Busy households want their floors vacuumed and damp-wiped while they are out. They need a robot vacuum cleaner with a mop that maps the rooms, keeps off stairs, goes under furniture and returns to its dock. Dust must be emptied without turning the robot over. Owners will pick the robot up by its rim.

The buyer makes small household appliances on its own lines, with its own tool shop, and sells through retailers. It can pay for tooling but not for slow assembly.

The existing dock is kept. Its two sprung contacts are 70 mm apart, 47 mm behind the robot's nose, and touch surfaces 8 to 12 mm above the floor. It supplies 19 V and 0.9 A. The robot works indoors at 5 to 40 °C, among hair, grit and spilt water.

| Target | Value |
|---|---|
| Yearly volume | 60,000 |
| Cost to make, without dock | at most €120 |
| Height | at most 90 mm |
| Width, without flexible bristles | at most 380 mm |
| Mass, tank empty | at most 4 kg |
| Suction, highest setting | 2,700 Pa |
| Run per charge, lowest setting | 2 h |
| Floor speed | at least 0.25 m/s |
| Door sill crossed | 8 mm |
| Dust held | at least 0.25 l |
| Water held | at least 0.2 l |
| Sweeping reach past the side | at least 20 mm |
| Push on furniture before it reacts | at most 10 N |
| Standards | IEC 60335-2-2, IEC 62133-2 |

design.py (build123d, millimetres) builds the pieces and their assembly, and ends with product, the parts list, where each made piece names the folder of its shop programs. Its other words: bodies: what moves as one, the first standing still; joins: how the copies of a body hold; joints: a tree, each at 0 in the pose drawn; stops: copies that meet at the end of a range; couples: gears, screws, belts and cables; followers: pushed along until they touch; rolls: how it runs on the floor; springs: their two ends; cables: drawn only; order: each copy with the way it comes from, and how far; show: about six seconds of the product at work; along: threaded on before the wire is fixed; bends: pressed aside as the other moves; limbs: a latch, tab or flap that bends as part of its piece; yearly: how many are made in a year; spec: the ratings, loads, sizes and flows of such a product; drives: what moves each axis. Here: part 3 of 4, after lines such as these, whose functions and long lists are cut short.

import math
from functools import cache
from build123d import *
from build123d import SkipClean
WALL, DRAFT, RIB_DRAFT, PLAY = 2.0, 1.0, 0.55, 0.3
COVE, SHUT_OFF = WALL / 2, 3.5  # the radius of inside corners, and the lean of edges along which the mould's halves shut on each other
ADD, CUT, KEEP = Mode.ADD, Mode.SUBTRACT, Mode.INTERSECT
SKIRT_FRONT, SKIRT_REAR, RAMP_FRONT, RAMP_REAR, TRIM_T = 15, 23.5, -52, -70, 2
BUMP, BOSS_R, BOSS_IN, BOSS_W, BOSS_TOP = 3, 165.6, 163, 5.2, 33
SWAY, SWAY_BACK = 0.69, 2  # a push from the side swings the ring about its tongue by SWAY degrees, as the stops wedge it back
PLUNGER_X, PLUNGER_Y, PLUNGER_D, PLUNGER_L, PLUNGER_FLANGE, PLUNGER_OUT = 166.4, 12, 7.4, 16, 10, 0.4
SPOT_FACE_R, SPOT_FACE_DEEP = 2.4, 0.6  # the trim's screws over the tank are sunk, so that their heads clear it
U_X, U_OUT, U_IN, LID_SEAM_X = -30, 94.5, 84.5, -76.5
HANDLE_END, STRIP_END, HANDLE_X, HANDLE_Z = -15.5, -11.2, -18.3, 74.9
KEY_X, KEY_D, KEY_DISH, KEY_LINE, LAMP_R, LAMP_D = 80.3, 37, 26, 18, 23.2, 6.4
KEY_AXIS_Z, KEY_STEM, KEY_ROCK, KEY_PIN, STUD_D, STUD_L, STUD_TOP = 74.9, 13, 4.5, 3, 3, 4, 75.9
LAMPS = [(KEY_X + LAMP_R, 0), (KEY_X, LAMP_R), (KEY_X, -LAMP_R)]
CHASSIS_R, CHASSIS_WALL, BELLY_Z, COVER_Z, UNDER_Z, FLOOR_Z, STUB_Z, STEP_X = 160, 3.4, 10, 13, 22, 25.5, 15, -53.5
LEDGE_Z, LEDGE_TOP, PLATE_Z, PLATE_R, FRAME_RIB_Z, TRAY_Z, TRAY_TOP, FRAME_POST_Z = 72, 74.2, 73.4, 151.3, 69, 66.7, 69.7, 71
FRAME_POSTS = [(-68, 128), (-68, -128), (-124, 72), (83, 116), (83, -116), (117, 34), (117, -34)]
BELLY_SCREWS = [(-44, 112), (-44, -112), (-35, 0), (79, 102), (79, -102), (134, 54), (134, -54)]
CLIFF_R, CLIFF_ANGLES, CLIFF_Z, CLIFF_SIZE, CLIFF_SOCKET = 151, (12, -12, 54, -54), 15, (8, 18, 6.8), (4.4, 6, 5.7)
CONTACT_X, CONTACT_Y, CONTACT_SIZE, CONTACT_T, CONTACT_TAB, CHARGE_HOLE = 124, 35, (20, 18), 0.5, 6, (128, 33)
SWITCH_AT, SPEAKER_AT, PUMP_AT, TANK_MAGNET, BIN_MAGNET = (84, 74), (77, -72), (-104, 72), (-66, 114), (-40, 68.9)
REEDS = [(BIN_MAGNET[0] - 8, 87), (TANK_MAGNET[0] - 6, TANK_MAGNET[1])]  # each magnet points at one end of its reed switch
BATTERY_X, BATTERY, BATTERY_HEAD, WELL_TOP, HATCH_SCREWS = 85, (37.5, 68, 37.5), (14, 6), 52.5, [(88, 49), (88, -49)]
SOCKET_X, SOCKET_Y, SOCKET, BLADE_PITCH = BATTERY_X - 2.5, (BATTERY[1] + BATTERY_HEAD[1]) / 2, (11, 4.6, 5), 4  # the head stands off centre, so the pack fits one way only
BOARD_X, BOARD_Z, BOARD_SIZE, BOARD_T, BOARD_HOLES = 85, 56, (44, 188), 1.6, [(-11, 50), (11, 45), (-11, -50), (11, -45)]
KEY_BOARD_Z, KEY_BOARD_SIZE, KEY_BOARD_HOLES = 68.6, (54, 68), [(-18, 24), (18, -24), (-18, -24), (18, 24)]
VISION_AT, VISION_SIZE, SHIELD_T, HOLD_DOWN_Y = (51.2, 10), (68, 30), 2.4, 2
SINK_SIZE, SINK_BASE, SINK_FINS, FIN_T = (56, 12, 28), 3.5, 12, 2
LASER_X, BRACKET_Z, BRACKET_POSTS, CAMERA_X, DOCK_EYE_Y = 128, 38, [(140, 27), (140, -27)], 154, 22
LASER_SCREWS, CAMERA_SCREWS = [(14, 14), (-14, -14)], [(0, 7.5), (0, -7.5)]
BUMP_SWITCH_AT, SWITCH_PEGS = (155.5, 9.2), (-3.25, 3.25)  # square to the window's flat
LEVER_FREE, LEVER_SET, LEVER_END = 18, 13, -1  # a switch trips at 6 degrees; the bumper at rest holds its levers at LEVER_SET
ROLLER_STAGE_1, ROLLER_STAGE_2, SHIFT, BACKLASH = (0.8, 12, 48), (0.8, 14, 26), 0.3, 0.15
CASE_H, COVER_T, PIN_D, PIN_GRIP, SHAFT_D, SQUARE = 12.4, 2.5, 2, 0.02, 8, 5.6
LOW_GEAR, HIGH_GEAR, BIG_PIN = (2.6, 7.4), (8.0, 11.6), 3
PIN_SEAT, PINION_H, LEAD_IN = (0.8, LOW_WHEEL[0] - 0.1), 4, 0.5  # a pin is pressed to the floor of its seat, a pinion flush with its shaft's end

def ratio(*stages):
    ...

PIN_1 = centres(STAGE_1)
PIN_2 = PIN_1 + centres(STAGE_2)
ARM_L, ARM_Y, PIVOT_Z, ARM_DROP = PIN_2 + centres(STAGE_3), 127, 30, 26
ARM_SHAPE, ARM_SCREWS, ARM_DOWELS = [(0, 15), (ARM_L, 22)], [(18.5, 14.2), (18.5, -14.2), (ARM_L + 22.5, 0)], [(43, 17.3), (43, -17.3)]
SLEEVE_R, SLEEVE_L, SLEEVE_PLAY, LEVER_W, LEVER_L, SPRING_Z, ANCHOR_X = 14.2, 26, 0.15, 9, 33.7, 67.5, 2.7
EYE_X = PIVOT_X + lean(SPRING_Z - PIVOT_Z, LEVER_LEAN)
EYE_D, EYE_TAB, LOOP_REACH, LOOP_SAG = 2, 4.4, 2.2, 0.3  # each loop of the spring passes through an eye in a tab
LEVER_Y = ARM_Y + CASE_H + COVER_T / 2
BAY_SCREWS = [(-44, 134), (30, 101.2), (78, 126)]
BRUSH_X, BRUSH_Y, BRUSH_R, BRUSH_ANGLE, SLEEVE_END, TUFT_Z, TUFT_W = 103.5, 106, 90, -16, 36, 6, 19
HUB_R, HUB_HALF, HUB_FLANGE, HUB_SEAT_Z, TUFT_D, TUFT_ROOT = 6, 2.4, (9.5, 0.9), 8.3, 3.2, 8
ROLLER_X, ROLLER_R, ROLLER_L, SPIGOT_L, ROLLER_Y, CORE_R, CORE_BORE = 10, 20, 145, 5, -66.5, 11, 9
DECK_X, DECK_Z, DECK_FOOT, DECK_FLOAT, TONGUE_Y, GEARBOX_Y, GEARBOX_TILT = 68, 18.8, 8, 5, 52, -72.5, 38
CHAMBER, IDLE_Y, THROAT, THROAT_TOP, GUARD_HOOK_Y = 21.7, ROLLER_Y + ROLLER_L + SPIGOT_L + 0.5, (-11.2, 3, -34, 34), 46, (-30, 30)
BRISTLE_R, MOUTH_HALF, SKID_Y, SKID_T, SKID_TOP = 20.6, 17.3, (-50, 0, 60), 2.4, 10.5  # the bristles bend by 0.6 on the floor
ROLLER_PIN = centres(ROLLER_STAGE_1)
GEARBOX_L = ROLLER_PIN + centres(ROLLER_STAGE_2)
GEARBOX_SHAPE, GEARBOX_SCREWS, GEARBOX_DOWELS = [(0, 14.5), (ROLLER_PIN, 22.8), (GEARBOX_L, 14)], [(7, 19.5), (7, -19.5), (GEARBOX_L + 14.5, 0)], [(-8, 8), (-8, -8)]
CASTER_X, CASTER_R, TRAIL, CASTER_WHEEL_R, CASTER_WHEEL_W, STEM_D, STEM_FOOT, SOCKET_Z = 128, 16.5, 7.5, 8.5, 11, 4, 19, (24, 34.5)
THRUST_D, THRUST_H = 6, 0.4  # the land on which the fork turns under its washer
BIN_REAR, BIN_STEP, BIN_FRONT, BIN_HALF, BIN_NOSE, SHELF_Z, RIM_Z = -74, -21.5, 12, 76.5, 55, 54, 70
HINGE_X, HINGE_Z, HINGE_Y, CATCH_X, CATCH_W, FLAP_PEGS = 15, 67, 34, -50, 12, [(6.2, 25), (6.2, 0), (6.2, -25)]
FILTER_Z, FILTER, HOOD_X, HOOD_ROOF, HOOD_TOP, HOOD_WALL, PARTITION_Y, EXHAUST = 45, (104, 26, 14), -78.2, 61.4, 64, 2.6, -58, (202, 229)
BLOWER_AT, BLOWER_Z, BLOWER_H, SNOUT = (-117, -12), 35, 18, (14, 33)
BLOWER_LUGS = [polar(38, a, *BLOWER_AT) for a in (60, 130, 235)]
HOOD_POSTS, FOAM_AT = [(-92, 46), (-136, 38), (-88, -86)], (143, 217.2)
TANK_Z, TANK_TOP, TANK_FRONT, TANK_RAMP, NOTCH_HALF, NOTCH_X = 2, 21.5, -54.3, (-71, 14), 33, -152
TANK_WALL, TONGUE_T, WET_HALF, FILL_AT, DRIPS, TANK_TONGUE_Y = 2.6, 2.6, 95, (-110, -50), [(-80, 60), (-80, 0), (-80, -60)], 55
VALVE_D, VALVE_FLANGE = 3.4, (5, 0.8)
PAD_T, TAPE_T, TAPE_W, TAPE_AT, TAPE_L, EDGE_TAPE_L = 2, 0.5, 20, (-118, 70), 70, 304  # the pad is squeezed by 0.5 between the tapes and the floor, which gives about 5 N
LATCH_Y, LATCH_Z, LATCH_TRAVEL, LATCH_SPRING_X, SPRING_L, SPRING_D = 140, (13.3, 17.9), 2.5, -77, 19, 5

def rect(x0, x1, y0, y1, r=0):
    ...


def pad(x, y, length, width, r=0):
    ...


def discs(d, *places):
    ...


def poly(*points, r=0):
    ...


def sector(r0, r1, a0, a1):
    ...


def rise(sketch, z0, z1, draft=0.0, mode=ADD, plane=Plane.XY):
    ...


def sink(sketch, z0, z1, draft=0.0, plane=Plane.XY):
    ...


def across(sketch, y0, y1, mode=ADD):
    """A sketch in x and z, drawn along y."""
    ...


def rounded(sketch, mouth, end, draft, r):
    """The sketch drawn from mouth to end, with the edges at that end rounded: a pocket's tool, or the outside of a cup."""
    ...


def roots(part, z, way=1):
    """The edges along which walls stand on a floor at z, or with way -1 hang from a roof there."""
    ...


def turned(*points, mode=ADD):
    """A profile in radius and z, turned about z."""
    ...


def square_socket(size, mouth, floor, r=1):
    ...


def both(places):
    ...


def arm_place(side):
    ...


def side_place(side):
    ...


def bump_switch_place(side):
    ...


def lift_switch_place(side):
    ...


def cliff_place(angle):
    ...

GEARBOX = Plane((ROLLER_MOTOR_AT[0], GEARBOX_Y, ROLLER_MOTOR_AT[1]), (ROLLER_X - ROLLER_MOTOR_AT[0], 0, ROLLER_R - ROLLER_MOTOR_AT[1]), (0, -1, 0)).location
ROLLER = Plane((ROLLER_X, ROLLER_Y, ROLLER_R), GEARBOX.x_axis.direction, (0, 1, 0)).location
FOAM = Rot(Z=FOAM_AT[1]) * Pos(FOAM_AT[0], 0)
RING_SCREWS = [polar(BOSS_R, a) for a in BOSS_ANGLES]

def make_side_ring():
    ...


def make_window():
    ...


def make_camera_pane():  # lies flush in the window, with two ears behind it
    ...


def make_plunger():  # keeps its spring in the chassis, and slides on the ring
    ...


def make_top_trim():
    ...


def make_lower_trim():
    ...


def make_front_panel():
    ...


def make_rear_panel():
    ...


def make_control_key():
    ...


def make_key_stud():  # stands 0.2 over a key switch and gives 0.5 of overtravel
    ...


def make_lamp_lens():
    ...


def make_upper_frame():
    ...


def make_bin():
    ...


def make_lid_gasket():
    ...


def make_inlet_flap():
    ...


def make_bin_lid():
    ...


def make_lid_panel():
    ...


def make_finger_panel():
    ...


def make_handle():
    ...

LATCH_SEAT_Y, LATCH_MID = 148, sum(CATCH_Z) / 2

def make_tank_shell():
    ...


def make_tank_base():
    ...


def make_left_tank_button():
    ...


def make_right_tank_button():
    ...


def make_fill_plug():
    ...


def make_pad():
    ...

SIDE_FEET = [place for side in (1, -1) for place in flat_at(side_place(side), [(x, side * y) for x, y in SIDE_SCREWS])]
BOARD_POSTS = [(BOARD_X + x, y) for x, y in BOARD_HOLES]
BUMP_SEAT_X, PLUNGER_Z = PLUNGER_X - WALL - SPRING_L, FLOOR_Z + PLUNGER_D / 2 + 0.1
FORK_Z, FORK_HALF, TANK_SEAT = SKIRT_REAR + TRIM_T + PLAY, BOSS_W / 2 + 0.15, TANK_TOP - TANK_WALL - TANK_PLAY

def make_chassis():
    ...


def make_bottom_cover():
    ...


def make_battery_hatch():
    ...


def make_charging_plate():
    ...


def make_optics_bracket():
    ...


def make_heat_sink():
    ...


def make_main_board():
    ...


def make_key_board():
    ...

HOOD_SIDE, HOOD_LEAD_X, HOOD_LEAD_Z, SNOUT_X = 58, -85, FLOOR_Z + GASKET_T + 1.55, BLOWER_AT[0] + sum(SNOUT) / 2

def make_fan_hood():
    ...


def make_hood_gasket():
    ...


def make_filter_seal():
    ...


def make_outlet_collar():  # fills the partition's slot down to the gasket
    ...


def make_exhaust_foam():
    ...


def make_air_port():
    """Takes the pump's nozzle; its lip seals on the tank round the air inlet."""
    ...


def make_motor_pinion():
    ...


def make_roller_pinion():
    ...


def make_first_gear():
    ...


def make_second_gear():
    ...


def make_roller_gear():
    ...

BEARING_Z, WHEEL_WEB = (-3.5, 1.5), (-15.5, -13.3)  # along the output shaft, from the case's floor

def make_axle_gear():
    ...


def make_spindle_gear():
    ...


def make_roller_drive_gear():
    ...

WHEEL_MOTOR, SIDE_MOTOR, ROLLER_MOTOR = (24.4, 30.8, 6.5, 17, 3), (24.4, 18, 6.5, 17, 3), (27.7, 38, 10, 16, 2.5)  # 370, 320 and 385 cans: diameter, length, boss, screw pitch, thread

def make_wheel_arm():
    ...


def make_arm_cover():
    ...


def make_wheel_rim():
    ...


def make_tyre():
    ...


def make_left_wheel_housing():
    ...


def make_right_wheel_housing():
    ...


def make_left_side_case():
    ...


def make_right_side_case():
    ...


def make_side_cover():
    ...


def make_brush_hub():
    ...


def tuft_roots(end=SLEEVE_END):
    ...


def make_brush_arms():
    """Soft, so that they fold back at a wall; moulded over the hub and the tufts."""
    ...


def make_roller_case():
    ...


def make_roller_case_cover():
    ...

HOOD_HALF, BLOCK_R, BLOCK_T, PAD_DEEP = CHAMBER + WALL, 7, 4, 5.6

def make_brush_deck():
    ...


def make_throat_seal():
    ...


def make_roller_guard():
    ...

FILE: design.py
LIP_SECTION, LIP_L = [(0, 0), (-5.5, 0), (-5.5, -1), (-1.4, -1), (1.6, -5.4), (2.4, -5.4), (0, -0.8)], 140


@cache
def make_floor_lip():
    with BuildPart() as p:
        rise(poly(*LIP_SECTION), -LIP_L / 2, LIP_L / 2)
    return p.part


def tee(play, tip, tip_width):
    """Section of a strip that slides into a T-slot of the roller."""
    half = [(7 - play, 1.7 + play), (8.5 + play, 1.7 + play), (8.5 + play, 0.7 + play), (CORE_R + 1, 0.7 + play), (tip, tip_width / 2)]
    return poly(*half, *((r, -w) for r, w in half[::-1]))


def core_section():
    return discs(2 * CORE_R) - pad(0, 0, CORE_BORE, CORE_BORE) - [Rot(Z=a) * tee(0.1, CORE_R + 2, 2) for a in (0, 90, 180, 270)]


@cache
def make_roller_core():
    with BuildPart() as p:
        rise(core_section(), WALL, ROLLER_L - WALL)
    return p.part


@cache
def make_roller_blade():
    with BuildPart() as p:
        rise(tee(0, ROLLER_R - 0.3, 0.8), WALL + 0.1, ROLLER_L - WALL - 0.1)
    return p.part


def roller_cap():
    rise(discs(2 * CORE_R + 4), 0, WALL)
    rise(pad(0, 0, CORE_BORE - 0.1, CORE_BORE - 0.1, 1), WALL, WALL + 9, RIB_DRAFT)


@cache
def make_drive_cap():
    with BuildPart() as p:
        roller_cap()
        square_socket(SQUARE + 0.4, 0, WALL + 7, 0.8)
    return p.part


@cache
def make_idle_cap():
    with BuildPart() as p:
        roller_cap()
        rise(discs(7), 0, -SPIGOT_L, DRAFT)  # leaves room to slide the roller off its square
        sink(discs(5), WALL + 9, 3, DRAFT)
        sink(discs(BIG_PIN - PIN_GRIP), -SPIGOT_L, 3)
    return p.part


@cache
def make_bearing_block():
    with BuildPart() as p:
        rise(discs(2 * BLOCK_R) + rect(-BLOCK_R, BLOCK_R, DECK_FOOT - ROLLER_R, 0), 0, BLOCK_T, RIB_DRAFT)
        sink([discs(6.95), pad(0, -7.6, 10, 4.6, 1)], 0, 3)  # seat of a 683 ball bearing
        sink(discs(5), 0, BLOCK_T)
    return p.part


# ---------------------------------------------------------------- caster, with silicone grease on stem and washer
FORK_TOP, THRUST_Z = UNDER_Z - 0.6, SOCKET_Z[0] - 0.8


@cache
def make_caster_fork():
    def ball(inset):
        with BuildPart() as b:
            rise(discs(2 * (CASTER_R - inset)), FORK_TOP, 3.5 + inset, DRAFT)
            chamfer(b.edges().group_by(Axis.Z)[0], 7.5 - 0.6 * inset)  # rides up a sill of 10
            fillet(b.edges().filter_by(GeomType.CIRCLE).sort_by(Axis.Z)[1], 4 - inset)
        return b.part

    slot = lambda grow: rect(-CASTER_R - 6, STEM_HEAD[0] / 2 + COVE + grow, -CASTER_WHEEL_W / 2 - 0.65 - grow, CASTER_WHEEL_W / 2 + 0.65 + grow, 1.5 + grow / 2)  # with room for the stem's head and the vestige of the wheel's gate
    with BuildPart() as room:
        add(ball(1.8))
        sink(slot(2.2), 0, FORK_TOP, DRAFT)
    with BuildPart() as p:
        add(ball(0))
        add(room.part, mode=CUT)
        add(rounded(slot(0), 3, STEM_FOOT, RIB_DRAFT, COVE), mode=CUT)
        rise(discs(9), FORK_TOP, THRUST_Z - THRUST_H, DRAFT)
        fillet(roots(p.part, FORK_TOP), COVE)
        rise(discs(THRUST_D), THRUST_Z - THRUST_H, THRUST_Z, DRAFT)
        sink(discs(STEM_D - 2 * PIN_GRIP), STEM_FOOT, SOCKET_Z[0])
        across(discs(PIN_D - PIN_GRIP, (-TRAIL, CASTER_WHEEL_R)), -CASTER_R, CASTER_R, CUT)
    return p.part


@cache
def make_caster_wheel():
    half = CASTER_WHEEL_W / 2
    with BuildPart() as p:
        with BuildSketch(Plane.XZ):
            with BuildLine():
                ThreePointArc((CASTER_WHEEL_R - 1.4, -half), (CASTER_WHEEL_R, 0), (CASTER_WHEEL_R - 1.4, half))
                Polyline((CASTER_WHEEL_R - 1.4, half), (0, half), (0, -half), (CASTER_WHEEL_R - 1.4, -half))
            make_face()
        revolve(axis=Axis.Z)
        for way in (1, -1):
            sink(discs(11.6) - discs(5.4), way * half, way * 1, 3)
        sink(discs(PIN_D + 0.15), -half, half)
    return p.part


STEM_HEAD, STEM_GROOVE, STEM_TOP = (6.6, 1.4), (3.2, SOCKET_Z[1] + 0.1, SOCKET_Z[1] + 0.75), SOCKET_Z[1] + 2.4  # groove for DIN 6799 3.2


@cache
def make_caster_stem():
    r, (head, high), (groove, low, top) = STEM_D / 2, STEM_HEAD, STEM_GROOVE
    with BuildPart() as p:
        turned((0, STEM_FOOT - high), (head / 2 - 0.3, STEM_FOOT - high), (head / 2, STEM_FOOT - high + 0.3), (head / 2, STEM_FOOT), (r, STEM_FOOT), (r, low), (groove / 2, low), (groove / 2, top), (r, top), (r, STEM_TOP - 0.4), (r - 0.4, STEM_TOP), (0, STEM_TOP))
    return p.part


# ---------------------------------------------------------------- springs
WHEEL_SPRING = dict(wire=0.8, outer=7, fitted_length=round(EYE_X - LEVER_W / 2 + LOOP_REACH - ANCHOR_X, 1))
RETURN_SPRING = dict(wire=0.4, outer=SPRING_D, fitted_length=SPRING_L)


def coil(wire, outer, fitted_length):
    with BuildPart() as p:
        rise(discs(outer) - discs(outer - 2 * wire), 0, fitted_length)
    return p.part


@cache
def make_wheel_spring():
    return coil(**WHEEL_SPRING)


@cache
def make_return_spring():
    return coil(**RETURN_SPRING)


# ---------------------------------------------------------------- bought parts
@cache
def make_screw(d, length, tapping=True):
    """Pan head with a cross recess."""
    r, high = (round(0.95 * d, 2), round(0.83 * d, 2)) if tapping else {2: (2, 1.6), 2.5: (2.5, 2.1), 3: (2.8, 2.4)}[d]
    point, tip = (0.8 * d, 0.1 * d) if tapping else (0.12 * d, 0.38 * d)
    with BuildPart() as p:
        turned((0, -length), (tip, -length), (d / 2, point - length), (d / 2, 0), (r, 0), (r, 0.55 * high), (0.63 * r, high), (0, high))
        sink(pad(0, 0, d, 0.22 * d) + pad(0, 0, 0.22 * d, d), high, 0.4 * high)
    return p.part


def knurl(d, z0, z1):
    rise([Rot(Z=a) * rect(d / 2 - 0.1, d / 2 + 0.025, -0.08, 0.08) for a in range(0, 360, 30)], z0, z1)


@cache
def make_knurled_pin(d, length):
    with BuildPart() as p:
        rise(discs(d), 0, length)
        chamfer(p.edges().filter_by(GeomType.CIRCLE), d / 10)
        knurl(d, 0.15 * d, 0.85 * d)
    return p.part


@cache
def make_ring(bore, outside, width):
    with BuildPart() as p:
        rise(discs(outside) - discs(bore) if bore else discs(outside), 0, width)
    return p.part


@cache
def make_e_clip():
    with BuildPart() as p:
        rise(discs(7) - discs(3.2) - poly((0, -1.35), (4, -1.6), (4, 1.6), (0, 1.35)), 0, 0.6)
    return p.part


def motor_threads(size):
    _, _, _, pitch, d = size
    return [{"male": False, "d": d, "pitch": {3: 0.5, 2.5: 0.45}[d], "from": [0, y, 0], "to": [0, y, -4]} for y in (pitch / 2, -pitch / 2)]


@cache
def make_motor_can(size, shaft, encoder=False):
    d, length, boss, pitch, screw = size
    with BuildPart() as p:
        rise(discs(d), 0, -length)
        fillet(p.edges().group_by(Axis.Z)[-1], 0.8)
        rise(discs(boss), 0, 1.6)
        if encoder:
            rise(discs(d - 1) - discs(6), -length, -length - 1.4)  # Hall sensor board
            rise([pad(x, 0, 2, 7) for x in (10, -10)], -length - 1.4, -length - 5)
        else:
            rise([pad(0, y, 2.4, 0.5) for y in (d / 2 - 3, 3 - d / 2)], -length, -length - 3)
        sink(discs(0.6 * d), -5, 3 - length)
        sink(discs(shaft + 0.1), 2, -length - 2)
        sink(discs(screw, (0, pitch / 2), (0, -pitch / 2)), 0, -4)
    return p.part


@cache
def make_armature(size, shaft, reach, encoder=False):
    d, length = size[:2]
    with BuildPart() as p:
        rise(discs(shaft), reach, -length - (5 if encoder else 0))
        knurl(shaft, reach - 3.5, reach - 0.5)
        rise(discs(0.6 * d - 0.6), -5.1, 3.1 - length)
        if encoder:
            rise(discs(14), -length - 2.4, -length - 5)  # magnet disc
    return p.part


@cache
def make_blower_housing():
    x0, x1 = SNOUT
    mouth = PARTITION_Y - 4 - BLOWER_AT[1]
    lugs = [(x - BLOWER_AT[0], y - BLOWER_AT[1]) for x, y in BLOWER_LUGS]
    scroll = lambda inset: discs(2 * (x1 - inset)) + rect(x0 + inset, x1 - inset, mouth - inset, 0)
    with BuildPart() as p:
        rise(scroll(0), 0, BLOWER_H)
        rise([discs(11, place) for place in lugs] + [Rot(Z=math.degrees(math.atan2(y, x))) * rect(x1 - 2, math.hypot(x, y), -5.5, 5.5) for x, y in lugs], 2, 4)
        sink(scroll(1.4), 1.4, BLOWER_H - 1.4)
        rise(discs(40), 0, -8.5)  # motor and driver
        rise(discs(28), BLOWER_H, BLOWER_H + 2)
        sink(discs(24), BLOWER_H - 2, BLOWER_H + 2)
        sink([discs(3.1)], 2, -7)
        sink(discs(6.4, *lugs), 2, 4)
    return p.part


@cache
def make_impeller():
    with BuildPart() as p:
        turned((0, -6.9), (1.5, -6.9), (1.5, 1.6), (12, 1.6), (12, 7), (29, 7), (29, 8), (8, 8), (0, 13))
        rise([Rot(Z=a) * Pos(9, -9) * sector(20.6, 21.4, 32, 85) for a in range(0, 360, 40)], 8, 14)
        rise(discs(58) - discs(24), 14, 15)
        rise(discs(58), -7, 16, mode=KEEP)
    return p.part


@cache
def make_grommet():
    with BuildPart() as p:
        turned((2, 0), (4.5, 0), (4.5, 2), (3.2, 2), (3.2, 4), (4.5, 4), (4.5, 6), (2, 6))
    return p.part


@cache
def make_eyelet():
    """Takes the screw's force through a grommet, which its flange squeezes by 0.4."""
    with BuildPart() as p:
        turned((1.55, 0), (2, 0), (2, 5.6), (3.5, 5.6), (3.5, 6), (1.55, 6))
    return p.part


def tapped(places):
    return [{"male": False, "d": 2, "pitch": 0.4, "from": [x, y, 0], "to": [x, y, 5]} for x, y in places]


@cache
def make_laser_base():
    with BuildPart() as p:
        rise(pad(0, 0, 38.6, 38.6, 4), 0, 18)
        sink(discs(8.2), 18, 10)
        sink(discs(2, *LASER_SCREWS), 0, 5)
    return p.part


@cache
def make_laser_head():
    with BuildPart() as p:
        turned((0, 10.1), (4, 10.1), (4, 18.3), (17.6, 18.3), (17.6, 30), (16, 32), (0, 32))
        sink(discs(6, (5, 24), (-5, 24)), 20, 14, plane=Plane.YZ)
    return p.part


@cache
def make_camera():
    with BuildPart() as p:
        rise(pad(0, 0, 9, 30, 1), 0, 14)
        rise(discs(9, (0, 7)), 4, 7.5, plane=Plane.YZ)
        sink(discs(5, (0, 7)), 7.5, 6.8, plane=Plane.YZ)
        sink(discs(2, *CAMERA_SCREWS), 0, 5)
    return p.part


@cache
def make_vision_board():
    with BuildPart() as p:
        rise(pad(0, 0, *VISION_SIZE, 1), 0, BOARD_T)
        rise(pad(0, 1, 40, 24, 1), 0, -SHIELD_T)  # shield over the processor and its memory
        rise([pad(y, 7, 7, 4) for y in (-28, -16)], BOARD_T, BOARD_T + 4)  # sockets
    return p.part


@cache
def make_dock_eye():
    with BuildPart() as p:
        rise(pad(0, 0, 6, 6), 0, 9)
        rise(discs(4, (0, 6)), 3, 4.5, plane=Plane.YZ)
        rise(pad(0, 6, 5, 4), -3, -6, plane=Plane.YZ)  # socket
    return p.part


@cache
def make_cliff_sensor():
    with BuildPart() as p:
        rise(pad(0, 0, *CLIFF_SIZE[:2], 1), 0, CLIFF_SIZE[2])
        rise(pad(0, 0, *CLIFF_SOCKET[:2]), CLIFF_SIZE[2], CLIFF_SIZE[2] + CLIFF_SOCKET[2])
        sink(discs(4, (0, 4), (0, -4)), 0, 1.5)
    return p.part


LEVER_PIVOT = (-5.4, 4.0)


@cache
def make_switch_body():
    with BuildPart() as p:
        rise(pad(0, 0, 12.8, 6.5) + discs(2.4, LEVER_PIVOT), -2.9, 2.9)
        sink(discs(3.6, LEVER_PIVOT) - rect(-9, 9, -9, 3.25), -2.05, 2.05)
        sink(discs(2, *((x, -1.6) for x in SWITCH_PEGS)) + discs(0.9, LEVER_PIVOT), -2.9, 2.9)
        rise([rect(x - 0.4, x + 0.4, -3.25, -6) for x in (-5, 0, 5)], -0.25, 0.25)
    return p.part


@cache
def make_switch_lever():
    with BuildPart() as p:
        rise(discs(1.3) + rect(0, 14, -0.15, 0.15), -2, 2)
        rise(discs(0.8), -2.9, 2.9)
    return p.part


@cache
def make_main_switch():
    with BuildPart() as p:
        rise(pad(0, 0, 19, 12.7), 0, -11)
        rise(pad(0, 0, 21, 15), 0, 2)
        across(poly((-8.3, 2), (8.3, 2), (8.3, 5.1), (0, 3.2), (-8.3, 2.2)), -5, 5)
        rise([pad(x, 0, 0.8, 4.8) for x in (-3.5, 3.5)], -11, -17.1)
    return p.part


@cache
def make_battery():
    with BuildPart() as p:
        rise(pad(0, BATTERY[2] / 2, BATTERY[0], BATTERY[2], 9), -BATTERY[1] / 2, BATTERY[1] / 2, plane=Plane.XZ)
        rise(pad(SOCKET_X - BATTERY_X, SOCKET_Y, *BATTERY_HEAD), 0, BATTERY[2])  # the head, beyond the cells' ends, holds the protection board
        sink([pad(SOCKET_X - BATTERY_X + k * BLADE_PITCH, SOCKET_Y, 0.8, 4) for k in (-1, 0, 1)], BATTERY[2], BATTERY[2] - 5)  # spring contacts
    return p.part


@cache
def make_battery_socket():
    """Plus, thermistor and minus: the pack slides onto the blades as it goes into its well."""
    with BuildPart() as p:
        rise(pad(0, 0, SOCKET[0] + 2, SOCKET[1] + 2, 1), 0, 0.8)
        rise(pad(0, 0, *SOCKET[:2]), 0, SOCKET[2])
        rise([pad(k * BLADE_PITCH, 0, 0.8, 3) for k in (-1, 0, 1)], 0, -4.5)
    return p.part


@cache
def make_speaker():
    with BuildPart() as p:
        turned((0, 1.2), (8.5, 0.4), (8.5, 0), (10, 0), (10, 2.6), (6, 3.4), (6, 5.5), (0, 5.5))
    return p.part


@cache
def make_pump():
    with BuildPart() as p:
        turned((0.8, -3.5), (1.55, -3.5), (1.55, 0), (10, 0), (10, 14), (7.8, 14), (7.8, 34), (0, 34), (0, 6), (0.8, 6))
    return p.part


@cache
def make_reed_switch():
    with BuildPart() as p:
        rise(pad(0, 0, 16, 3.1, 0.6), 0, 3.2)
    return p.part


@cache
def make_filter():
    w, h, deep = FILTER
    pleats = [(-w / 2 + k * w / 40, 1 if k % 2 else deep - 2) for k in range(41)]
    with BuildPart() as p:
        rise(pad(0, 0, w, h) - pad(0, 0, w - 3, h - 3), 0, deep)
        rise(pad(0, 0, w + 6, h + 6, 2) - pad(0, 0, w - 3, h - 3), 0, -1.5)
        chamfer(p.faces().sort_by(Axis.Z)[0].outer_wire().edges(), 1.2)  # leads the flange past the foam seal
        across(poly(*pleats, *((x, z + 1.4) for x, z in pleats[::-1])), 1 - h / 2, h / 2 - 1)
    return p.part


@cache
def make_tuft():
    """A bundle of bristles that fans out on the floor."""
    stations = [(SLEEVE_END, TUFT_D, TUFT_D, TUFT_Z), (50, 5, 2.8, 4), (66, 8.5, 2.2, 1.9), (BRUSH_R, TUFT_W, 1.6, 0.85)]  # radius, width, thickness, height
    with BuildPart() as p:
        for r, width, thick, z in stations:
            with BuildSketch(Plane.YZ.offset(r)), Locations((0, z)):
                RectangleRounded(width, thick, thick * 0.48)
        loft(ruled=True)
        sink([poly((60, k * 0.7), (BRUSH_R + 1, k * 2.15 - 0.3), (BRUSH_R + 1, k * 2.15 + 0.3)) for k in (-3.5, -2.5, -1.5, -0.5, 0.5, 1.5, 2.5, 3.5)], 0, TUFT_Z)
        add(tuft_roots()[0])
    return p.part


@cache
def make_bristle_strip():
    with BuildPart() as p:
        rise(tee(0, BRISTLE_R, 4), WALL + 0.1, ROLLER_L - WALL - 0.1)
        across([poly((CORE_R + 1, z), (BRISTLE_R + 0.1, z - 0.7), (BRISTLE_R + 0.1, z + 0.7)) for z in range(10, ROLLER_L - 5, 10)], -3, 3, CUT)
    return p.part


@cache
def make_hook_tape(length):
    with BuildPart() as p:
        rise(pad(0, 0, TAPE_W, length), 0, TAPE_T)
    return p.part


@cache
def make_check_valve():
    r, (flange, high) = VALVE_D / 2, VALVE_FLANGE
    with BuildPart() as p:
        turned((1, high), (flange / 2, high), (flange / 2, 0), (r, 0), (r, -1.1), (0.9, -1.9), (0.55, -1.9), (1, -1))
    return p.part


# ---------------------------------------------------------------- places
def axis_place(origin, way):
    return Plane(origin, z_dir=way).location


def upright(points, z):
    return [Pos(x, y, z) for x, y in points]


def inverted(points, z):
    return [Pos(x, y, z) * Rot(X=180) for x, y in points]


ARMS, SIDE_DRIVES = [arm_place(side) for side in (1, -1)], [side_place(side) for side in (1, -1)]
TRAINS = ARMS + SIDE_DRIVES
AXLES = [place * Pos(ARM_L, 0) for place in ARMS]
OUTPUTS = [*AXLES, GEARBOX * Pos(GEARBOX_L, 0)]
SIDE_MOTORS = [place * Pos(Z=CASE_H + COVER_T) * Rot(X=180) for place in SIDE_DRIVES]
BRUSHES = [Pos(BRUSH_X, side * BRUSH_Y) * Rot(Z=side * BRUSH_ANGLE) for side in (1, -1)]
SWITCHES = [bump_switch_place(1), bump_switch_place(-1), lift_switch_place(1), lift_switch_place(-1)]
IDLE_END = Plane((ROLLER_X, IDLE_Y, ROLLER_R), (-1, 0, 0), (0, 1, 0)).location
CASTER_AXLE = axis_place((CASTER_X - TRAIL, 0, CASTER_WHEEL_R), (0, 1, 0))
PINION_Z, ROLLER_PINION_Z, BRACKET_TOP, BOARD_TOP = LOW_GEAR[0] + 0.4, HIGH_GEAR[0] - 0.2, BRACKET_Z + WALL, BOARD_Z + BOARD_T
FACING_FRONT = Plane.YZ.location

if __name__ == "__main__":
    assembly = Compound(children=[
        Pos() * make_chassis(),  # Chassis-1
        Pos() * make_bottom_cover(),  # Bottom cover-1
        Pos() * make_battery_hatch(),  # Battery hatch-1
        Pos() * make_upper_frame(),  # Upper frame-1
        Pos() * make_front_panel(),  # Front panel-1
        Pos() * make_rear_panel(),  # Rear panel-1
        Pos(KEY_X, 0) * make_control_key(),  # Control key-1
        *[Pos(KEY_X + x, 0, STUD_TOP - STUD_L) * make_key_stud() for x in (KEY_STEM, -KEY_STEM)],  # Key stud
        *[place * make_lamp_lens() for place in upright(LAMPS, 0)],  # Lamp lens
        Pos() * make_side_ring(),  # Side ring-1
        Pos() * make_window(),  # Window-1
        Pos() * make_camera_pane(),  # Camera pane-1
        Pos() * make_top_trim(),  # Top trim-1
        Pos() * make_lower_trim(),  # Lower trim-1
        *[Pos(PLUNGER_X - PLUNGER_L, side * PLUNGER_Y, PLUNGER_Z) * FACING_FRONT * make_plunger() for side in (1, -1)],  # Plunger
        *[axis_place((BUMP_SEAT_X, side * PLUNGER_Y, PLUNGER_Z), (1, 0, 0)) * make_return_spring() for side in (1, -1)],  # Return spring
        *[axis_place((LATCH_SPRING_X, side * LATCH_SEAT_Y, LATCH_MID), (0, -side, 0)) * make_return_spring() for side in (1, -1)],  # Return spring
        Pos() * make_bin(),  # Bin-1
        Pos() * make_inlet_flap(),  # Inlet flap-1
        Pos(BIN_REAR, 0, FILTER_Z) * FACING_FRONT * make_filter(),  # Filter-1
        Pos() * make_bin_lid(),  # Bin lid-1
        Pos() * make_lid_panel(),  # Lid panel-1
        Pos() * make_finger_panel(),  # Finger panel-1
        Pos() * make_lid_gasket(),  # Lid gasket-1
        Pos() * make_handle(),  # Handle-1
        *[axis_place((HANDLE_X, side * (U_OUT - 0.4), HANDLE_Z), (0, -side, 0)) * make_knurled_pin(BIG_PIN, 12) for side in (1, -1)],  # Handle pin
        *[axis_place((HINGE_X, side * (HINGE_Y + 3), HINGE_Z), (0, -side, 0)) * make_knurled_pin(PIN_D, 8) for side in (1, -1)],  # Hinge pin
        axis_place((*BIN_MAGNET, FLOOR_Z + WALL + COVE + 5), (0, 1, 0)) * make_ring(0, 10, 3),  # Bin magnet-1
        Pos(*TANK_MAGNET, TANK_TOP - TANK_WALL - 3) * make_ring(0, 6, 3),  # Tank magnet-1
        Pos() * make_tank_shell(),  # Tank shell-1
        Pos() * make_tank_base(),  # Tank base-1
        Pos() * make_left_tank_button(),  # Left tank button-1
        Pos() * make_right_tank_button(),  # Right tank button-1
        Pos(*FILL_AT, TANK_TOP - 2.6) * make_fill_plug(),  # Fill plug-1
        *[place * make_check_valve() for place in upright(DRIPS, TANK_Z + WALL) + upright([PUMP_AT], TANK_TOP - VALVE_FLANGE[1])],  # Check valve
        *[place * make_hook_tape(TAPE_L) for place in upright(both([TAPE_AT]), TANK_Z - TAPE_T)],  # Hook tape
        Pos(TANK_FRONT - 0.9 - TAPE_W / 2, 0, TANK_Z - TAPE_T) * make_hook_tape(EDGE_TAPE_L),  # Edge tape-1
        Pos() * make_pad(),  # Mop pad-1
        Pos(*PUMP_AT) * make_air_port(),  # Air port-1
        Pos(*PUMP_AT, FLOOR_Z + 3) * make_pump(),  # Dosing pump-1
        Pos() * make_fan_hood(),  # Fan hood-1
        Pos() * make_hood_gasket(),  # Hood gasket-1
        Pos(HOOD_X, 0) * FACING_FRONT * make_filter_seal(),  # Filter seal-1
        Pos(SNOUT_X, PARTITION_Y, BLOWER_Z + BLOWER_H / 2) * Rot(X=90) * make_outlet_collar(),  # Outlet collar-1
        FOAM * Pos(Z=(FLOOR_Z + HOOD_ROOF) / 2) * FACING_FRONT * make_exhaust_foam(),  # Exhaust foam-1
        Pos(*BLOWER_AT, BLOWER_Z) * make_blower_housing(),  # Blower housing-1
        Pos(*BLOWER_AT, BLOWER_Z) * make_impeller(),  # Impeller-1
        *[place * make_grommet() for place in upright(BLOWER_LUGS, BLOWER_Z)],  # Grommet
        *[place * make_eyelet() for place in upright(BLOWER_LUGS, BLOWER_Z)],  # Eyelet
        *[place * make_wheel_arm() for place in ARMS],  # Wheel arm
        *[Pos(0, (side - 1) * LEVER_Y) * ARMS[0] * Pos(Z=CASE_H + COVER_T / 2) * make_arm_cover() for side in (1, -1)],  # Arm cover
        *[place * make_motor_can(WHEEL_MOTOR, 2, True) for place in ARMS],  # Wheel motor
        *[place * make_armature(WHEEL_MOTOR, 2, PINION_Z + PINION_H, True) for place in ARMS],  # Wheel armature
        *[place * Pos(Z=PINION_Z) * make_motor_pinion() for place in ARMS],  # Motor pinion
        *[place * Pos(Z=PINION_Z + PINION_H) * Rot(X=180) * make_motor_pinion() for place in SIDE_DRIVES],  # Motor pinion
        *[place * Pos(PIN_1, 0) * make_first_gear() for place in TRAINS],  # First gear
        *[place * Pos(PIN_2, 0) * make_second_gear() for place in TRAINS],  # Second gear
        *[place * Pos(x, 0, PIN_SEAT[0]) * make_knurled_pin(PIN_D, 14) for place in TRAINS for x in (PIN_1, PIN_2)],  # Gear pin
        GEARBOX * Pos(ROLLER_PIN, 0, PIN_SEAT[0]) * make_knurled_pin(PIN_D, 14),  # Gear pin-9

        *[place * make_axle_gear() for place in AXLES],  # Axle gear
        *[place * Pos(Z=BEARING_Z[0]) * make_ring(11.4, 16, 5) for place in OUTPUTS],  # Bearing outer ring
        *[place * Pos(Z=BEARING_Z[0]) * make_ring(SHAFT_D, 10.4, 5) for place in OUTPUTS],  # Bearing inner ring
        *[place * make_wheel_rim() for place in AXLES],  # Wheel rim
        *[place * make_tyre() for place in AXLES],  # Tyre
        Pos() * make_left_wheel_housing(),  # Left wheel housing-1
        Pos() * make_right_wheel_housing(),  # Right wheel housing-1
        *[Pos(ANCHOR_X, side * LEVER_Y, SPRING_Z) * FACING_FRONT * make_wheel_spring() for side in (1, -1)],  # Wheel spring
        *[place * make_switch_body() for place in SWITCHES],  # Microswitch
        *[place * Pos(*LEVER_PIVOT) * Rot(Z=angle) * make_switch_lever() for place, angle in zip(SWITCHES, (LEVER_SET, LEVER_SET, LEVER_FREE, LEVER_FREE))],  # Switch lever
        SIDE_DRIVES[0] * make_left_side_case(),  # Left side case-1
        SIDE_DRIVES[1] * make_right_side_case(),  # Right side case-1
        *[place * Pos(Z=CASE_H + COVER_T / 2) * Rot(X=turn) * make_side_cover() for place, turn in zip(SIDE_DRIVES, (0, 180))],  # Side cover
        *[place * make_motor_can(SIDE_MOTOR, 2) for place in SIDE_MOTORS],  # Side motor
        *[place * make_armature(SIDE_MOTOR, 2, CASE_H + COVER_T - PINION_Z) for place in SIDE_MOTORS],  # Side armature
        *[place * Pos(Z=FLOOR_Z) * Rot(Z=side * 90) * make_spindle_gear() for place, side in zip(BRUSHES, (1, -1))],  # Spindle gear
        *[place * make_brush_hub() for place in BRUSHES],  # Brush hub
        *[place * make_brush_arms() for place in BRUSHES],  # Brush arms
        *[place * Rot(Z=angle) * make_tuft() for place in BRUSHES for angle in (0, 120, 240)],  # Tuft
        Pos() * make_brush_deck(),  # Brush deck-1
        Pos() * make_throat_seal(),  # Throat seal-1
        Pos() * make_roller_guard(),  # Roller guard-1
        Pos(ROLLER_X - MOUTH_HALF, 0, DECK_FOOT - WALL) * Pos(Y=ROLLER_Y + ROLLER_L / 2) * Rot(X=90) * make_floor_lip(),  # Floor lip-1
        GEARBOX * make_roller_case(),  # Roller case-1
        GEARBOX * make_roller_case_cover(),  # Roller case cover-1
        GEARBOX * make_motor_can(ROLLER_MOTOR, 2.3),  # Roller motor-1
        GEARBOX * make_armature(ROLLER_MOTOR, 2.3, ROLLER_PINION_Z + PINION_H),  # Roller armature-1
        GEARBOX * Pos(Z=ROLLER_PINION_Z) * make_roller_pinion(),  # Roller pinion-1
        GEARBOX * Pos(ROLLER_PIN, 0) * make_roller_gear(),  # Roller gear-1
        OUTPUTS[2] * make_roller_drive_gear(),  # Roller drive gear-1
        ROLLER * make_roller_core(),  # Roller core-1
        *[ROLLER * Rot(Z=angle) * make_roller_blade() for angle in (0, 180)],  # Roller blade
        *[ROLLER * Rot(Z=angle) * make_bristle_strip() for angle in (90, 270)],  # Bristle strip
        ROLLER * make_drive_cap(),  # Drive cap-1
        ROLLER * Pos(Z=ROLLER_L) * Rot(X=180) * make_idle_cap(),  # Idle cap-1
        ROLLER * Pos(Z=ROLLER_L - 3) * make_knurled_pin(BIG_PIN, 12),  # Roller pin-1
        IDLE_END * make_bearing_block(),  # Bearing block-1
        IDLE_END * make_ring(4.8, 7, 3),  # Idle outer ring-1
        IDLE_END * make_ring(3, 4.3, 3),  # Idle inner ring-1
        Pos(CASTER_X, 0) * make_caster_fork(),  # Caster fork-1
        CASTER_AXLE * make_caster_wheel(),  # Caster wheel-1
        CASTER_AXLE * Pos(Z=8) * Rot(X=180) * make_knurled_pin(PIN_D, 16),  # Caster axle-1
        Pos(CASTER_X, 0) * make_caster_stem(),  # Caster stem-1
        Pos(CASTER_X, 0, THRUST_Z) * make_ring(4.3, 9, 0.8),  # Caster washer-1
        Pos(CASTER_X, 0, STEM_GROOVE[1]) * make_e_clip(),  # Caster clip-1
        Pos(BATTERY_X, 0, WELL_TOP - WALL - BATTERY[2] - 0.1) * make_battery(),  # Battery-1
        Pos(SOCKET_X, SOCKET_Y, WELL_TOP - WALL) * make_battery_socket(),  # Battery socket-1
        *[place * make_charging_plate() for place in upright(both([(CONTACT_X, CONTACT_Y)]), BELLY_Z)],  # Charging plate
        Pos(*SWITCH_AT, UNDER_Z) * Rot(Z=90) * Rot(X=180) * make_main_switch(),  # Main switch-1
        Pos(BOARD_X, 0, BOARD_Z) * make_main_board(),  # Main board-1
        Pos(KEY_X, 0, KEY_BOARD_Z) * make_key_board(),  # Key board-1
        Pos(*VISION_AT, FLOOR_Z + VISION_SIZE[1] / 2) * FACING_FRONT * make_vision_board(),  # Vision board-1
        Pos(VISION_AT[0] - SHIELD_T, VISION_AT[1], FLOOR_Z + VISION_SIZE[1] - SINK_SIZE[2]) * make_heat_sink(),  # Heat sink-1
        Pos() * make_optics_bracket(),  # Optics bracket-1
        Pos(LASER_X, 0, BRACKET_TOP) * make_laser_base(),  # Laser base-1
        Pos(LASER_X, 0, BRACKET_TOP) * make_laser_head(),  # Laser head-1
        Pos(CAMERA_X, 0, BRACKET_TOP) * make_camera(),  # Camera-1
        *[place * make_dock_eye() for place in upright(both([(CAMERA_X - 2, DOCK_EYE_Y)]), BRACKET_TOP)],  # Dock receiver
        *[cliff_place(angle) * Pos(Z=CLIFF_Z) * make_cliff_sensor() for angle in CLIFF_ANGLES],  # Cliff sensor
        *[place * make_reed_switch() for place in upright(REEDS, FLOOR_Z)],  # Reed switch
        Pos(*SPEAKER_AT, FLOOR_Z) * make_speaker(),  # Speaker-1
        *[place * make_screw(2.9, 9.5) for place in upright(FRAME_POSTS, FRAME_POST_Z + WALL)],  # Frame screw
        *[place * make_screw(2.9, 9.5) for place in inverted(BELLY_SCREWS + HATCH_SCREWS, STUB_Z - WALL)],  # Cover screw
        *[place * make_screw(2.9, 9.5) for place in upright(both(BAY_SCREWS), PIVOT_Z + WALL)],  # Housing screw
        *[place * make_screw(2.9, 9.5) for place in upright(HOOD_POSTS, HOOD_TOP) + upright(BOARD_POSTS, BOARD_TOP) + upright(BRACKET_POSTS, BRACKET_TOP)],  # Post screw
        *[place * Pos(Z=WHEEL_WEB[0]) * Rot(X=180) * make_screw(2.9, 9.5) for place in AXLES],  # Wheel screw
        *[place * make_screw(2.9, 13) for place in upright(BLOWER_LUGS, BLOWER_Z + 6)],  # Blower screw
        *[place * make_screw(2.9, 22) for place in upright(SIDE_FEET, FLOOR_Z + CASE_H + COVER_T)],  # Side drive screw
        *[place * Pos(x, y, CASE_H + COVER_T) * make_screw(2.2, 9.5) for place in ARMS for x, y in ARM_SCREWS],  # Arm screw
        *[GEARBOX * Pos(x, y, CASE_H + COVER_T) * make_screw(2.2, 20) for x, y in GEARBOX_SCREWS],  # Gearbox screw
        *[Pos(x, y, SKIRT_FRONT if x > RAMP_FRONT else SKIRT_REAR + SPOT_FACE_DEEP) * Rot(X=180) * make_screw(2.2, 6.5) for x, y in RING_SCREWS],  # Trim screw
        *[Pos(KEY_X + x, y, KEY_BOARD_Z) * Rot(X=180) * make_screw(2.2, 6.5) for x, y in KEY_BOARD_HOLES],  # Key board screw
        *[place * Pos(Z=HUB_SEAT_Z - WALL) * Rot(X=180) * make_screw(2.2, 9.5) for place in BRUSHES],  # Brush screw
        *[place * Pos(0, way * WHEEL_MOTOR[3] / 2, WALL) * make_screw(3, 5, False) for place in ARMS for way in (1, -1)],  # Motor screw
        *[place * Pos(0, way * SIDE_MOTOR[3] / 2, COVER_T) * make_screw(3, 5, False) for place in SIDE_MOTORS for way in (1, -1)],  # Side motor screw
        *[GEARBOX * Pos(0, way * ROLLER_MOTOR[3] / 2, WALL) * make_screw(2.5, 5, False) for way in (1, -1)],  # Roller motor screw
        *[place * make_screw(2, 6, False) for place in inverted([(LASER_X + x, y) for x, y in LASER_SCREWS] + [(CAMERA_X + x, y) for x, y in CAMERA_SCREWS], BRACKET_Z)],  # Optics screw
    ])


# ---------------------------------------------------------------- product
UP, DOWN, AHEAD, BACK, LEFT, RIGHT = [0, 0, 1], [0, 0, -1], [1, 0, 0], [-1, 0, 0], [0, 1, 0], [0, -1, 0]
WHITE, GREY, DARK, BLACK, BLUE, IVORY = "#f2f3f3 plastic", "#c9cccf plastic", "#3a3c40 plastic", "#141516 plastic", "#0673a6 plastic", "#ece8dc plastic"


def copies(name, *numbers):
    return [f"{name}-{n}" for n in numbers]


def run(name, first, last):
    return copies(name, *range(first, last + 1))


def spot(place, x=0, y=0, z=0):
    return [round(v, 3) for v in (place * Pos(x, y, z)).position]


def way_of(place):
    return [round(v, 6) for v in place.z_axis.direction]


def made(material, finish, *names, **more):
    return {name: {"folder": name.lower().replace(" ", "_"), "material": material, "finish": finish, **more} for name in names}


def bought(what, *names, **more):
    return {name: {"bought": what, **more} for name in names}


def unit(what, parts, **more):
    return {name: {"bought": what, "material": material, "finish": finish, "grams": grams, **(more if k == 0 else {})} for k, (name, material, finish, grams) in enumerate(parts)}


def knurled(size, grams, *names):
    return bought(f"knurled pin {size}, hardened stainless steel, ground, straight knurl at one end", *names, material="stainless steel", finish="stainless steel", grams=grams)


def put(names, way=None, travel=30, **more):
    step = {"put": [names] if isinstance(names, str) else names, **more}
    return {**step, "from": way, "travel": travel} if way else step


def hinge(name, on, moves, at, axis, **more):
    return {"name": name, "type": "hinge", "on": on, "moves": moves, "at": at, "axis": axis, **more}


pieces = {
    **made("ABS", WHITE, "Front panel", "Rear panel", "Control key", "Lid panel", "Finger panel", "Handle"),
    **made("ABS", WHITE, "Bin lid", set=True),
    **made("PC-ABS", WHITE, "Side ring", "Lower trim"),
    **made("PC-ABS", "#dfe1e2 plastic", "Top trim"),
    **made("PC-ABS V0", WHITE, "Upper frame"),
    **made("PC-ABS V0", "#dfe1e2 plastic", "Bottom cover", "Battery hatch"),
    **made("PC-ABS V0", DARK, "Chassis", "Fan hood"),
    **made("ABS", DARK, "Roller guard", "Roller core", "Drive cap", "Idle cap"),
    **made("PA6-GF30", DARK, "Optics bracket", "Left wheel housing", "Right wheel housing", "Brush deck"),
    **made("PA6-GF30", BLACK, "Wheel arm", "Arm cover", "Wheel rim", "Left side case", "Right side case", "Side cover", "Roller case", "Roller case cover", "Caster fork"),
    **made("PC", BLUE, "Tank shell", set=True), **made("PC", BLUE, "Tank base"),
    **made("PC", "clear", "Bin", "Camera pane"),
    **made("aluminium 6063-T6", "aluminium", "Heat sink"),
    **made("PC", BLACK, "Window"),  # passes the infrared of the scanner and the dock
    **made("PC", "#e8eaec plastic", "Lamp lens"),
    **made("PA6", WHITE, "Brush hub", "Caster wheel"),
    **made("acetal (POM)", "#9aa1a6 plastic", "Left tank button", "Right tank button", "Bearing block", "Plunger"),
    **made("acetal (POM)", IVORY, "Motor pinion", "Roller pinion", "Second gear", "Roller drive gear"),
    **made("PA6", IVORY, "First gear", "Axle gear", "Spindle gear", "Roller gear"),
    **made("TPE", "black rubber", "Tyre"),
    **made("TPE", "#f2f3f3 rubber", "Brush arms"),
    **made("TPE", "#1f4fa0 rubber", "Roller blade"),
    **made("rubber EPDM", "black rubber", "Floor lip", "Inlet flap"),
    **made("silicone", "grey rubber", "Throat seal", "Air port", "Fill plug", "Key stud"),
    **made("foam", "dark grey foam", "Filter seal", "Outlet collar", "Exhaust foam", "Lid gasket", "Hood gasket"),
    **made("fabric", "#4b4f52 fabric", "Mop pad"),
    **made("brass C260", "nickel", "Charging plate", set=True),
    **made("stainless steel 304", "stainless steel", "Caster stem", "Return spring", "Wheel spring"),
    **made("FR4", "green", "Main board", "Key board"),
    **unit("DC motor RS-370 12 V 2.5 W 5800 rpm with Hall encoder and knurled shaft", [("Wheel motor", "steel", "zinc steel", 42), ("Wheel armature", "steel", "dark grey plastic", 18)], threads=motor_threads(WHEEL_MOTOR)),
    **unit("DC motor RK-320 12 V 1 W 7000 rpm with knurled shaft", [("Side motor", "steel", "zinc steel", 22), ("Side armature", "steel", "steel", 9)], threads=motor_threads(SIDE_MOTOR)),
    **unit("DC motor RS-385 14.4 V 12 W 10500 rpm with knurled shaft", [("Roller motor", "steel", "zinc steel", 54), ("Roller armature", "steel", "steel", 24)], threads=motor_threads(ROLLER_MOTOR)),
    **unit("brushless blower motor 14.4 V 30 W 2700 Pa with driver", [("Blower housing", "PBT-GF30", BLACK, 95), ("Impeller", "PC", GREY, 45)]),
    **unit("laser range scanner 5 V 1 W with motor", [("Laser base", "PC", BLACK, 28), ("Laser head", "PC", DARK, 14)], threads=tapped(LASER_SCREWS)),
    **unit("subminiature lever microswitch 30 V 0.1 A", [("Microswitch", "PBT-GF30", BLACK, 0.6), ("Switch lever", "stainless steel", "stainless steel", 0.1)]),
    **unit("camera module 2 MP 3.3 V 0.3 W", [("Camera", "PC", BLACK, 8)], threads=tapped(CAMERA_SCREWS)),
    **unit("vision and Wi-Fi computer module 5 V 2 W", [("Vision board", "FR4", "#1d6b3c plastic", 14)]),
    **unit("Li-ion battery pack 4S 18650 14.4 V 2700 mAh with protection board and thermistor", [("Battery", "PVC", "#2a62c8 plastic", 205)]),
    **unit("blade connector, 3 poles at 4 mm, 8 A", [("Battery socket", "PBT-GF30", BLACK, 1.5)]),
    **unit("micro diaphragm air pump 5 V 0.5 W", [("Dosing pump", "ABS", GREY, 24)]),
    **unit("speaker 20 mm 8 ohm 1 W", [("Speaker", "steel", BLACK, 4)]),
    **unit("infrared reflective sensor module 3.3 V with socket", [("Cliff sensor", "PC", BLACK, 2.5)]),
    **unit("infrared receiver module 38 kHz 3.3 V with socket", [("Dock receiver", "PC", BLACK, 0.6)]),
    **unit("reed sensor, cased, 0.1 A, closes at 1.5 mT", [("Reed switch", "ABS", BLACK, 0.5)]),
    **unit("pleated air filter E12 with mesh, in a soft frame 104 x 26 x 14", [("Filter", "TPE", "#f4f4f0 rubber", 16)]),
    **unit("rubber damping grommet 4 x 9 x 6", [("Grommet", "rubber", "black rubber", 0.3)]),
    **unit("flanged brass spacer 3.1 x 4 x 6", [("Eyelet", "brass", "brass", 0.4)]),
    **unit("nylon bristle strip, T-backed", [("Bristle strip", "PA6", BLACK, 4)], flexible=True),
    **unit("self-adhesive hook tape 20 x 70", [("Hook tape", "fabric", WHITE, 0.5)]),
    **unit("self-adhesive hook tape 20 x 304", [("Edge tape", "fabric", WHITE, 2.2)]),
    **unit("silicone duckbill check valve 3.4 mm, opens at 15 mbar", [("Check valve", "silicone", "#b5482f rubber", 0.03)]),
    **bought("nylon bristle bundle, 0.2 mm filaments", "Tuft", material="PA6", finish=BLACK, grams=0.5, flexible=True),
    **bought("SWITCH rocker", "Main switch"),
    **bought("MAGNET 10x3", "Bin magnet"), **bought("MAGNET 6x3", "Tank magnet"),
    **bought("BEARING 688", "Bearing outer ring", "Bearing inner ring"),
    **bought("BEARING 683", "Idle outer ring", "Idle inner ring"),
    **knurled("2 x 14", 0.35, "Gear pin"), **knurled("2 x 8", 0.2, "Hinge pin"), **knurled("2 x 16", 0.4, "Caster axle"), **knurled("3 x 12", 0.7, "Roller pin", "Handle pin"),
    **bought("ISO7089 M4", "Caster washer"), **bought("DIN6799 3.2", "Caster clip"),
    **bought("TAPPING 2.9x9.5", "Frame screw", "Cover screw", "Housing screw", "Post screw", "Wheel screw"),
    **bought("TAPPING 2.9x13", "Blower screw"), **bought("TAPPING 2.9x22", "Side drive screw"),
    **bought("TAPPING 2.2x6.5", "Trim screw", "Key board screw"), **bought("TAPPING 2.2x9.5", "Arm screw", "Brush screw"), **bought("TAPPING 2.2x20", "Gearbox screw"),
    **bought("ISO7045 M3x5", "Motor screw", "Side motor screw"), **bought("ISO7045 M2.5x5", "Roller motor screw"), **bought("ISO7045 M2x6", "Optics screw"),  # all with a locking patch
}

TAPES, VALVES = [*run("Hook tape", 1, 2), "Edge tape-1"], run("Check valve", 1, 4)
bodies = {
    "chassis": ["Chassis-1"],
    "bumper": ["Side ring-1", "Window-1", "Camera pane-1", "Top trim-1", "Lower trim-1", *run("Trim screw", 1, len(RING_SCREWS))],
    "key": ["Control key-1", *run("Key stud", 1, 2)],
    "bin": ["Bin-1", "Inlet flap-1", "Filter-1", "Bin magnet-1"],
    "lid": ["Bin lid-1", "Lid panel-1", "Finger panel-1", "Lid gasket-1", *run("Hinge pin", 1, 2)],
    "handle": ["Handle-1", *run("Handle pin", 1, 2)],
    "tank": ["Tank shell-1", "Tank base-1", "Fill plug-1", "Tank magnet-1", "Mop pad-1", *TAPES, *VALVES, *run("Return spring", 3, 4)],
    "impeller": ["Impeller-1"],
    "laser head": ["Laser head-1"],
    "deck": ["Brush deck-1", "Throat seal-1", "Roller guard-1", "Floor lip-1", "Roller case-1", "Roller case cover-1", "Roller motor-1", "Gear pin-9", "Bearing outer ring-3", "Bearing block-1", "Idle outer ring-1", *run("Gearbox screw", 1, 3), *run("Roller motor screw", 1, 2)],
    "roller": ["Roller drive gear-1", "Bearing inner ring-3", "Roller core-1", "Drive cap-1", "Idle cap-1", "Roller pin-1", "Idle inner ring-1", *run("Roller blade", 1, 2), *run("Bristle strip", 1, 2)],
    "roller gear": ["Roller gear-1"],
    "roller rotor": ["Roller armature-1", "Roller pinion-1"],
    "caster": ["Caster fork-1", "Caster axle-1", "Caster stem-1", "Caster washer-1", "Caster clip-1"],
    "caster wheel": ["Caster wheel-1"],
}
joins = [
    ["Window-1", "Side ring-1", "glue"], ["Camera pane-1", "Window-1", "glue"], ["Top trim-1", "Side ring-1", "glue"], ["Tank base-1", "Tank shell-1", "weld"],  # welds are ultrasonic
    ["Front panel-1", "Upper frame-1", "snap"], ["Rear panel-1", "Upper frame-1", "snap"], ["Lid panel-1", "Bin lid-1", "weld"], ["Finger panel-1", "Bin lid-1", "weld"],
    *([lens, "Upper frame-1", "glue"] for lens in run("Lamp lens", 1, 3)), *([stud, "Control key-1", "press"] for stud in run("Key stud", 1, 2)),
    *([pin, "Bin lid-1", "press"] for pin in run("Hinge pin", 1, 2)), *([pin, "Handle-1", "press"] for pin in run("Handle pin", 1, 2)), ["Lid gasket-1", "Bin lid-1", "glue"], ["Hood gasket-1", "Fan hood-1", "glue"],
    ["Inlet flap-1", "Bin-1", "glue"], ["Filter-1", "Bin-1", "press"], ["Bin magnet-1", "Bin-1", "glue"], ["Tank magnet-1", "Tank shell-1", "glue"], ["Fill plug-1", "Tank shell-1", "press"],
    *([tape, "Tank base-1", "glue"] for tape in TAPES), *([valve, "Tank base-1", "press"] for valve in VALVES[:3]), [VALVES[3], "Tank shell-1", "press"],
    *(["Mop pad-1", tape, "glue"] for tape in TAPES),  # the pad's loops cling to the hooks and peel off
    ["Air port-1", "Chassis-1", "press"], ["Dosing pump-1", "Chassis-1", "glue"], ["Speaker-1", "Chassis-1", "glue"], ["Battery socket-1", "Chassis-1", "glue"],
    ["Main switch-1", "Chassis-1", "press"],  # its own spring clips catch behind the floor
    *([reed, "Chassis-1", "glue"] for reed in run("Reed switch", 1, 2)), *([eye, "Optics bracket-1", "glue"] for eye in run("Dock receiver", 1, 2)),
    *([plate, "Bottom cover-1", "stake"] for plate in run("Charging plate", 1, 2)),  # their tabs are folded over
    ["Heat sink-1", "Vision board-1", "glue"],  # by heat-conducting tape
    ["Exhaust foam-1", "Chassis-1", "glue"], ["Filter seal-1", "Fan hood-1", "glue"], ["Outlet collar-1", "Blower housing-1", "glue"], *([grommet, "Blower housing-1", "press"] for grommet in run("Grommet", 1, 3)),
    ["Throat seal-1", "Brush deck-1", "press"], ["Roller guard-1", "Brush deck-1", "snap"], ["Floor lip-1", "Roller guard-1", "glue"],
    ["Gear pin-9", "Roller case-1", "press"], ["Bearing outer ring-3", "Roller case-1", "glue"], ["Bearing inner ring-3", "Roller drive gear-1", "press"], ["Roller pinion-1", "Roller armature-1", "press"],
    ["Drive cap-1", "Roller core-1", "glue"], ["Idle cap-1", "Roller core-1", "glue"], ["Roller pin-1", "Idle cap-1", "press"], ["Idle inner ring-1", "Roller pin-1", "press"], ["Idle outer ring-1", "Bearing block-1", "press"],
    ["Caster stem-1", "Caster fork-1", "press"], ["Caster axle-1", "Caster fork-1", "press"],
]
LID_OPEN, HANDLE_UP, BIN_LIFT, TANK_PULL, CATCH_OPEN, DETENT_OPEN, FLAP_OPEN = 116, 127, 60, 110, 4.6, 6, 40
joints = [
    {"name": "bumper", "type": "turn-slide", "on": "chassis", "moves": "bumper", "at": [-BOSS_R, 0, FORK_Z + 2], "axis": BACK, "about": UP, "range": {"slide": [0, BUMP], "turn": [-SWAY, SWAY]}, "after": {"bumper.slide": SWAY_BACK}},
    hinge("key", "chassis", "key", [KEY_X, 0, KEY_AXIS_Z], LEFT, range=[-KEY_ROCK, KEY_ROCK], holds_by="hand"),
    {"name": "bin", "type": "slide", "on": "chassis", "moves": "bin", "at": [CATCH_X, 0, FILTER_Z], "axis": UP, "range": [0, BIN_LIFT], "comes_out": True, "holds_by": ["Chassis-1", "Bin-1"]},
    hinge("lid", "bin", "lid", [HINGE_X, 0, HINGE_Z], LEFT, range=[0, LID_OPEN], after={"bin": BIN_LIFT, "left catch": CATCH_OPEN, "right catch": CATCH_OPEN}, holds_by="hand"),
    hinge("handle", "lid", "handle", [HANDLE_X, 0, HANDLE_Z], LEFT, range=[0, HANDLE_UP], holds_by="hand"),
    {"name": "tank", "type": "slide", "on": "chassis", "moves": "tank", "at": [TANK_FRONT, 0, TANK_TOP - 1], "axis": BACK, "range": [0, TANK_PULL], "comes_out": True, "after": {"left tank button": LATCH_TRAVEL, "right tank button": LATCH_TRAVEL}},
    hinge("blower", "chassis", "impeller", [*BLOWER_AT, BLOWER_Z], DOWN),
    hinge("laser", "chassis", "laser head", [LASER_X, 0, BRACKET_TOP + 14], UP),
    hinge("deck", "chassis", "deck", [DECK_X, 0, DECK_Z], LEFT, range=[0, DECK_FLOAT]),
    hinge("roller", "deck", "roller", [ROLLER_X, 0, ROLLER_R], LEFT),
    hinge("roller gear", "deck", "roller gear", spot(GEARBOX, ROLLER_PIN, 0, 7), LEFT),
    hinge("roller rotor", "deck", "roller rotor", spot(GEARBOX), LEFT),
    hinge("caster swivel", "chassis", "caster", [CASTER_X, 0, SOCKET_Z[0] + 3], UP),
    hinge("caster wheel", "caster", "caster wheel", spot(CASTER_AXLE), LEFT),
]
stops = [
    *({"joint": "bumper.slide", "at": at, "between": ["Side ring-1", "Chassis-1"]} for at in (0, BUMP)),
    {"joint": "bin", "at": 0, "between": ["Bin-1", "Chassis-1"]}, {"joint": "lid", "at": 0, "between": ["Bin lid-1", "Bin-1"]}, {"joint": "lid", "at": LID_OPEN, "between": ["Bin lid-1", "Bin-1"]},
    {"joint": "handle", "at": 0, "between": ["Handle-1", "Bin lid-1"]}, {"joint": "handle", "at": HANDLE_UP, "between": ["Handle-1", "Bin lid-1"]},
    {"joint": "tank", "at": 0, "between": ["Tank shell-1", "Bottom cover-1"]},
    {"joint": "deck", "at": 0, "between": ["Brush deck-1", "Bottom cover-1"]}, {"joint": "deck", "at": DECK_FLOAT, "between": ["Brush deck-1", "Chassis-1"]},
    *({"joint": "key", "at": at, "between": ["Control key-1", "Key board-1"]} for at in (-KEY_ROCK, KEY_ROCK)),
]
couples = [
    {"follows": "roller gear", "drive": "roller", "ratio": -ratio(ROLLER_STAGE_2), "between": ["Roller gear-1", "Roller drive gear-1"]},
    {"follows": "roller rotor", "drive": "roller gear", "ratio": -ratio(ROLLER_STAGE_1), "between": ["Roller pinion-1", "Roller gear-1"]},
]
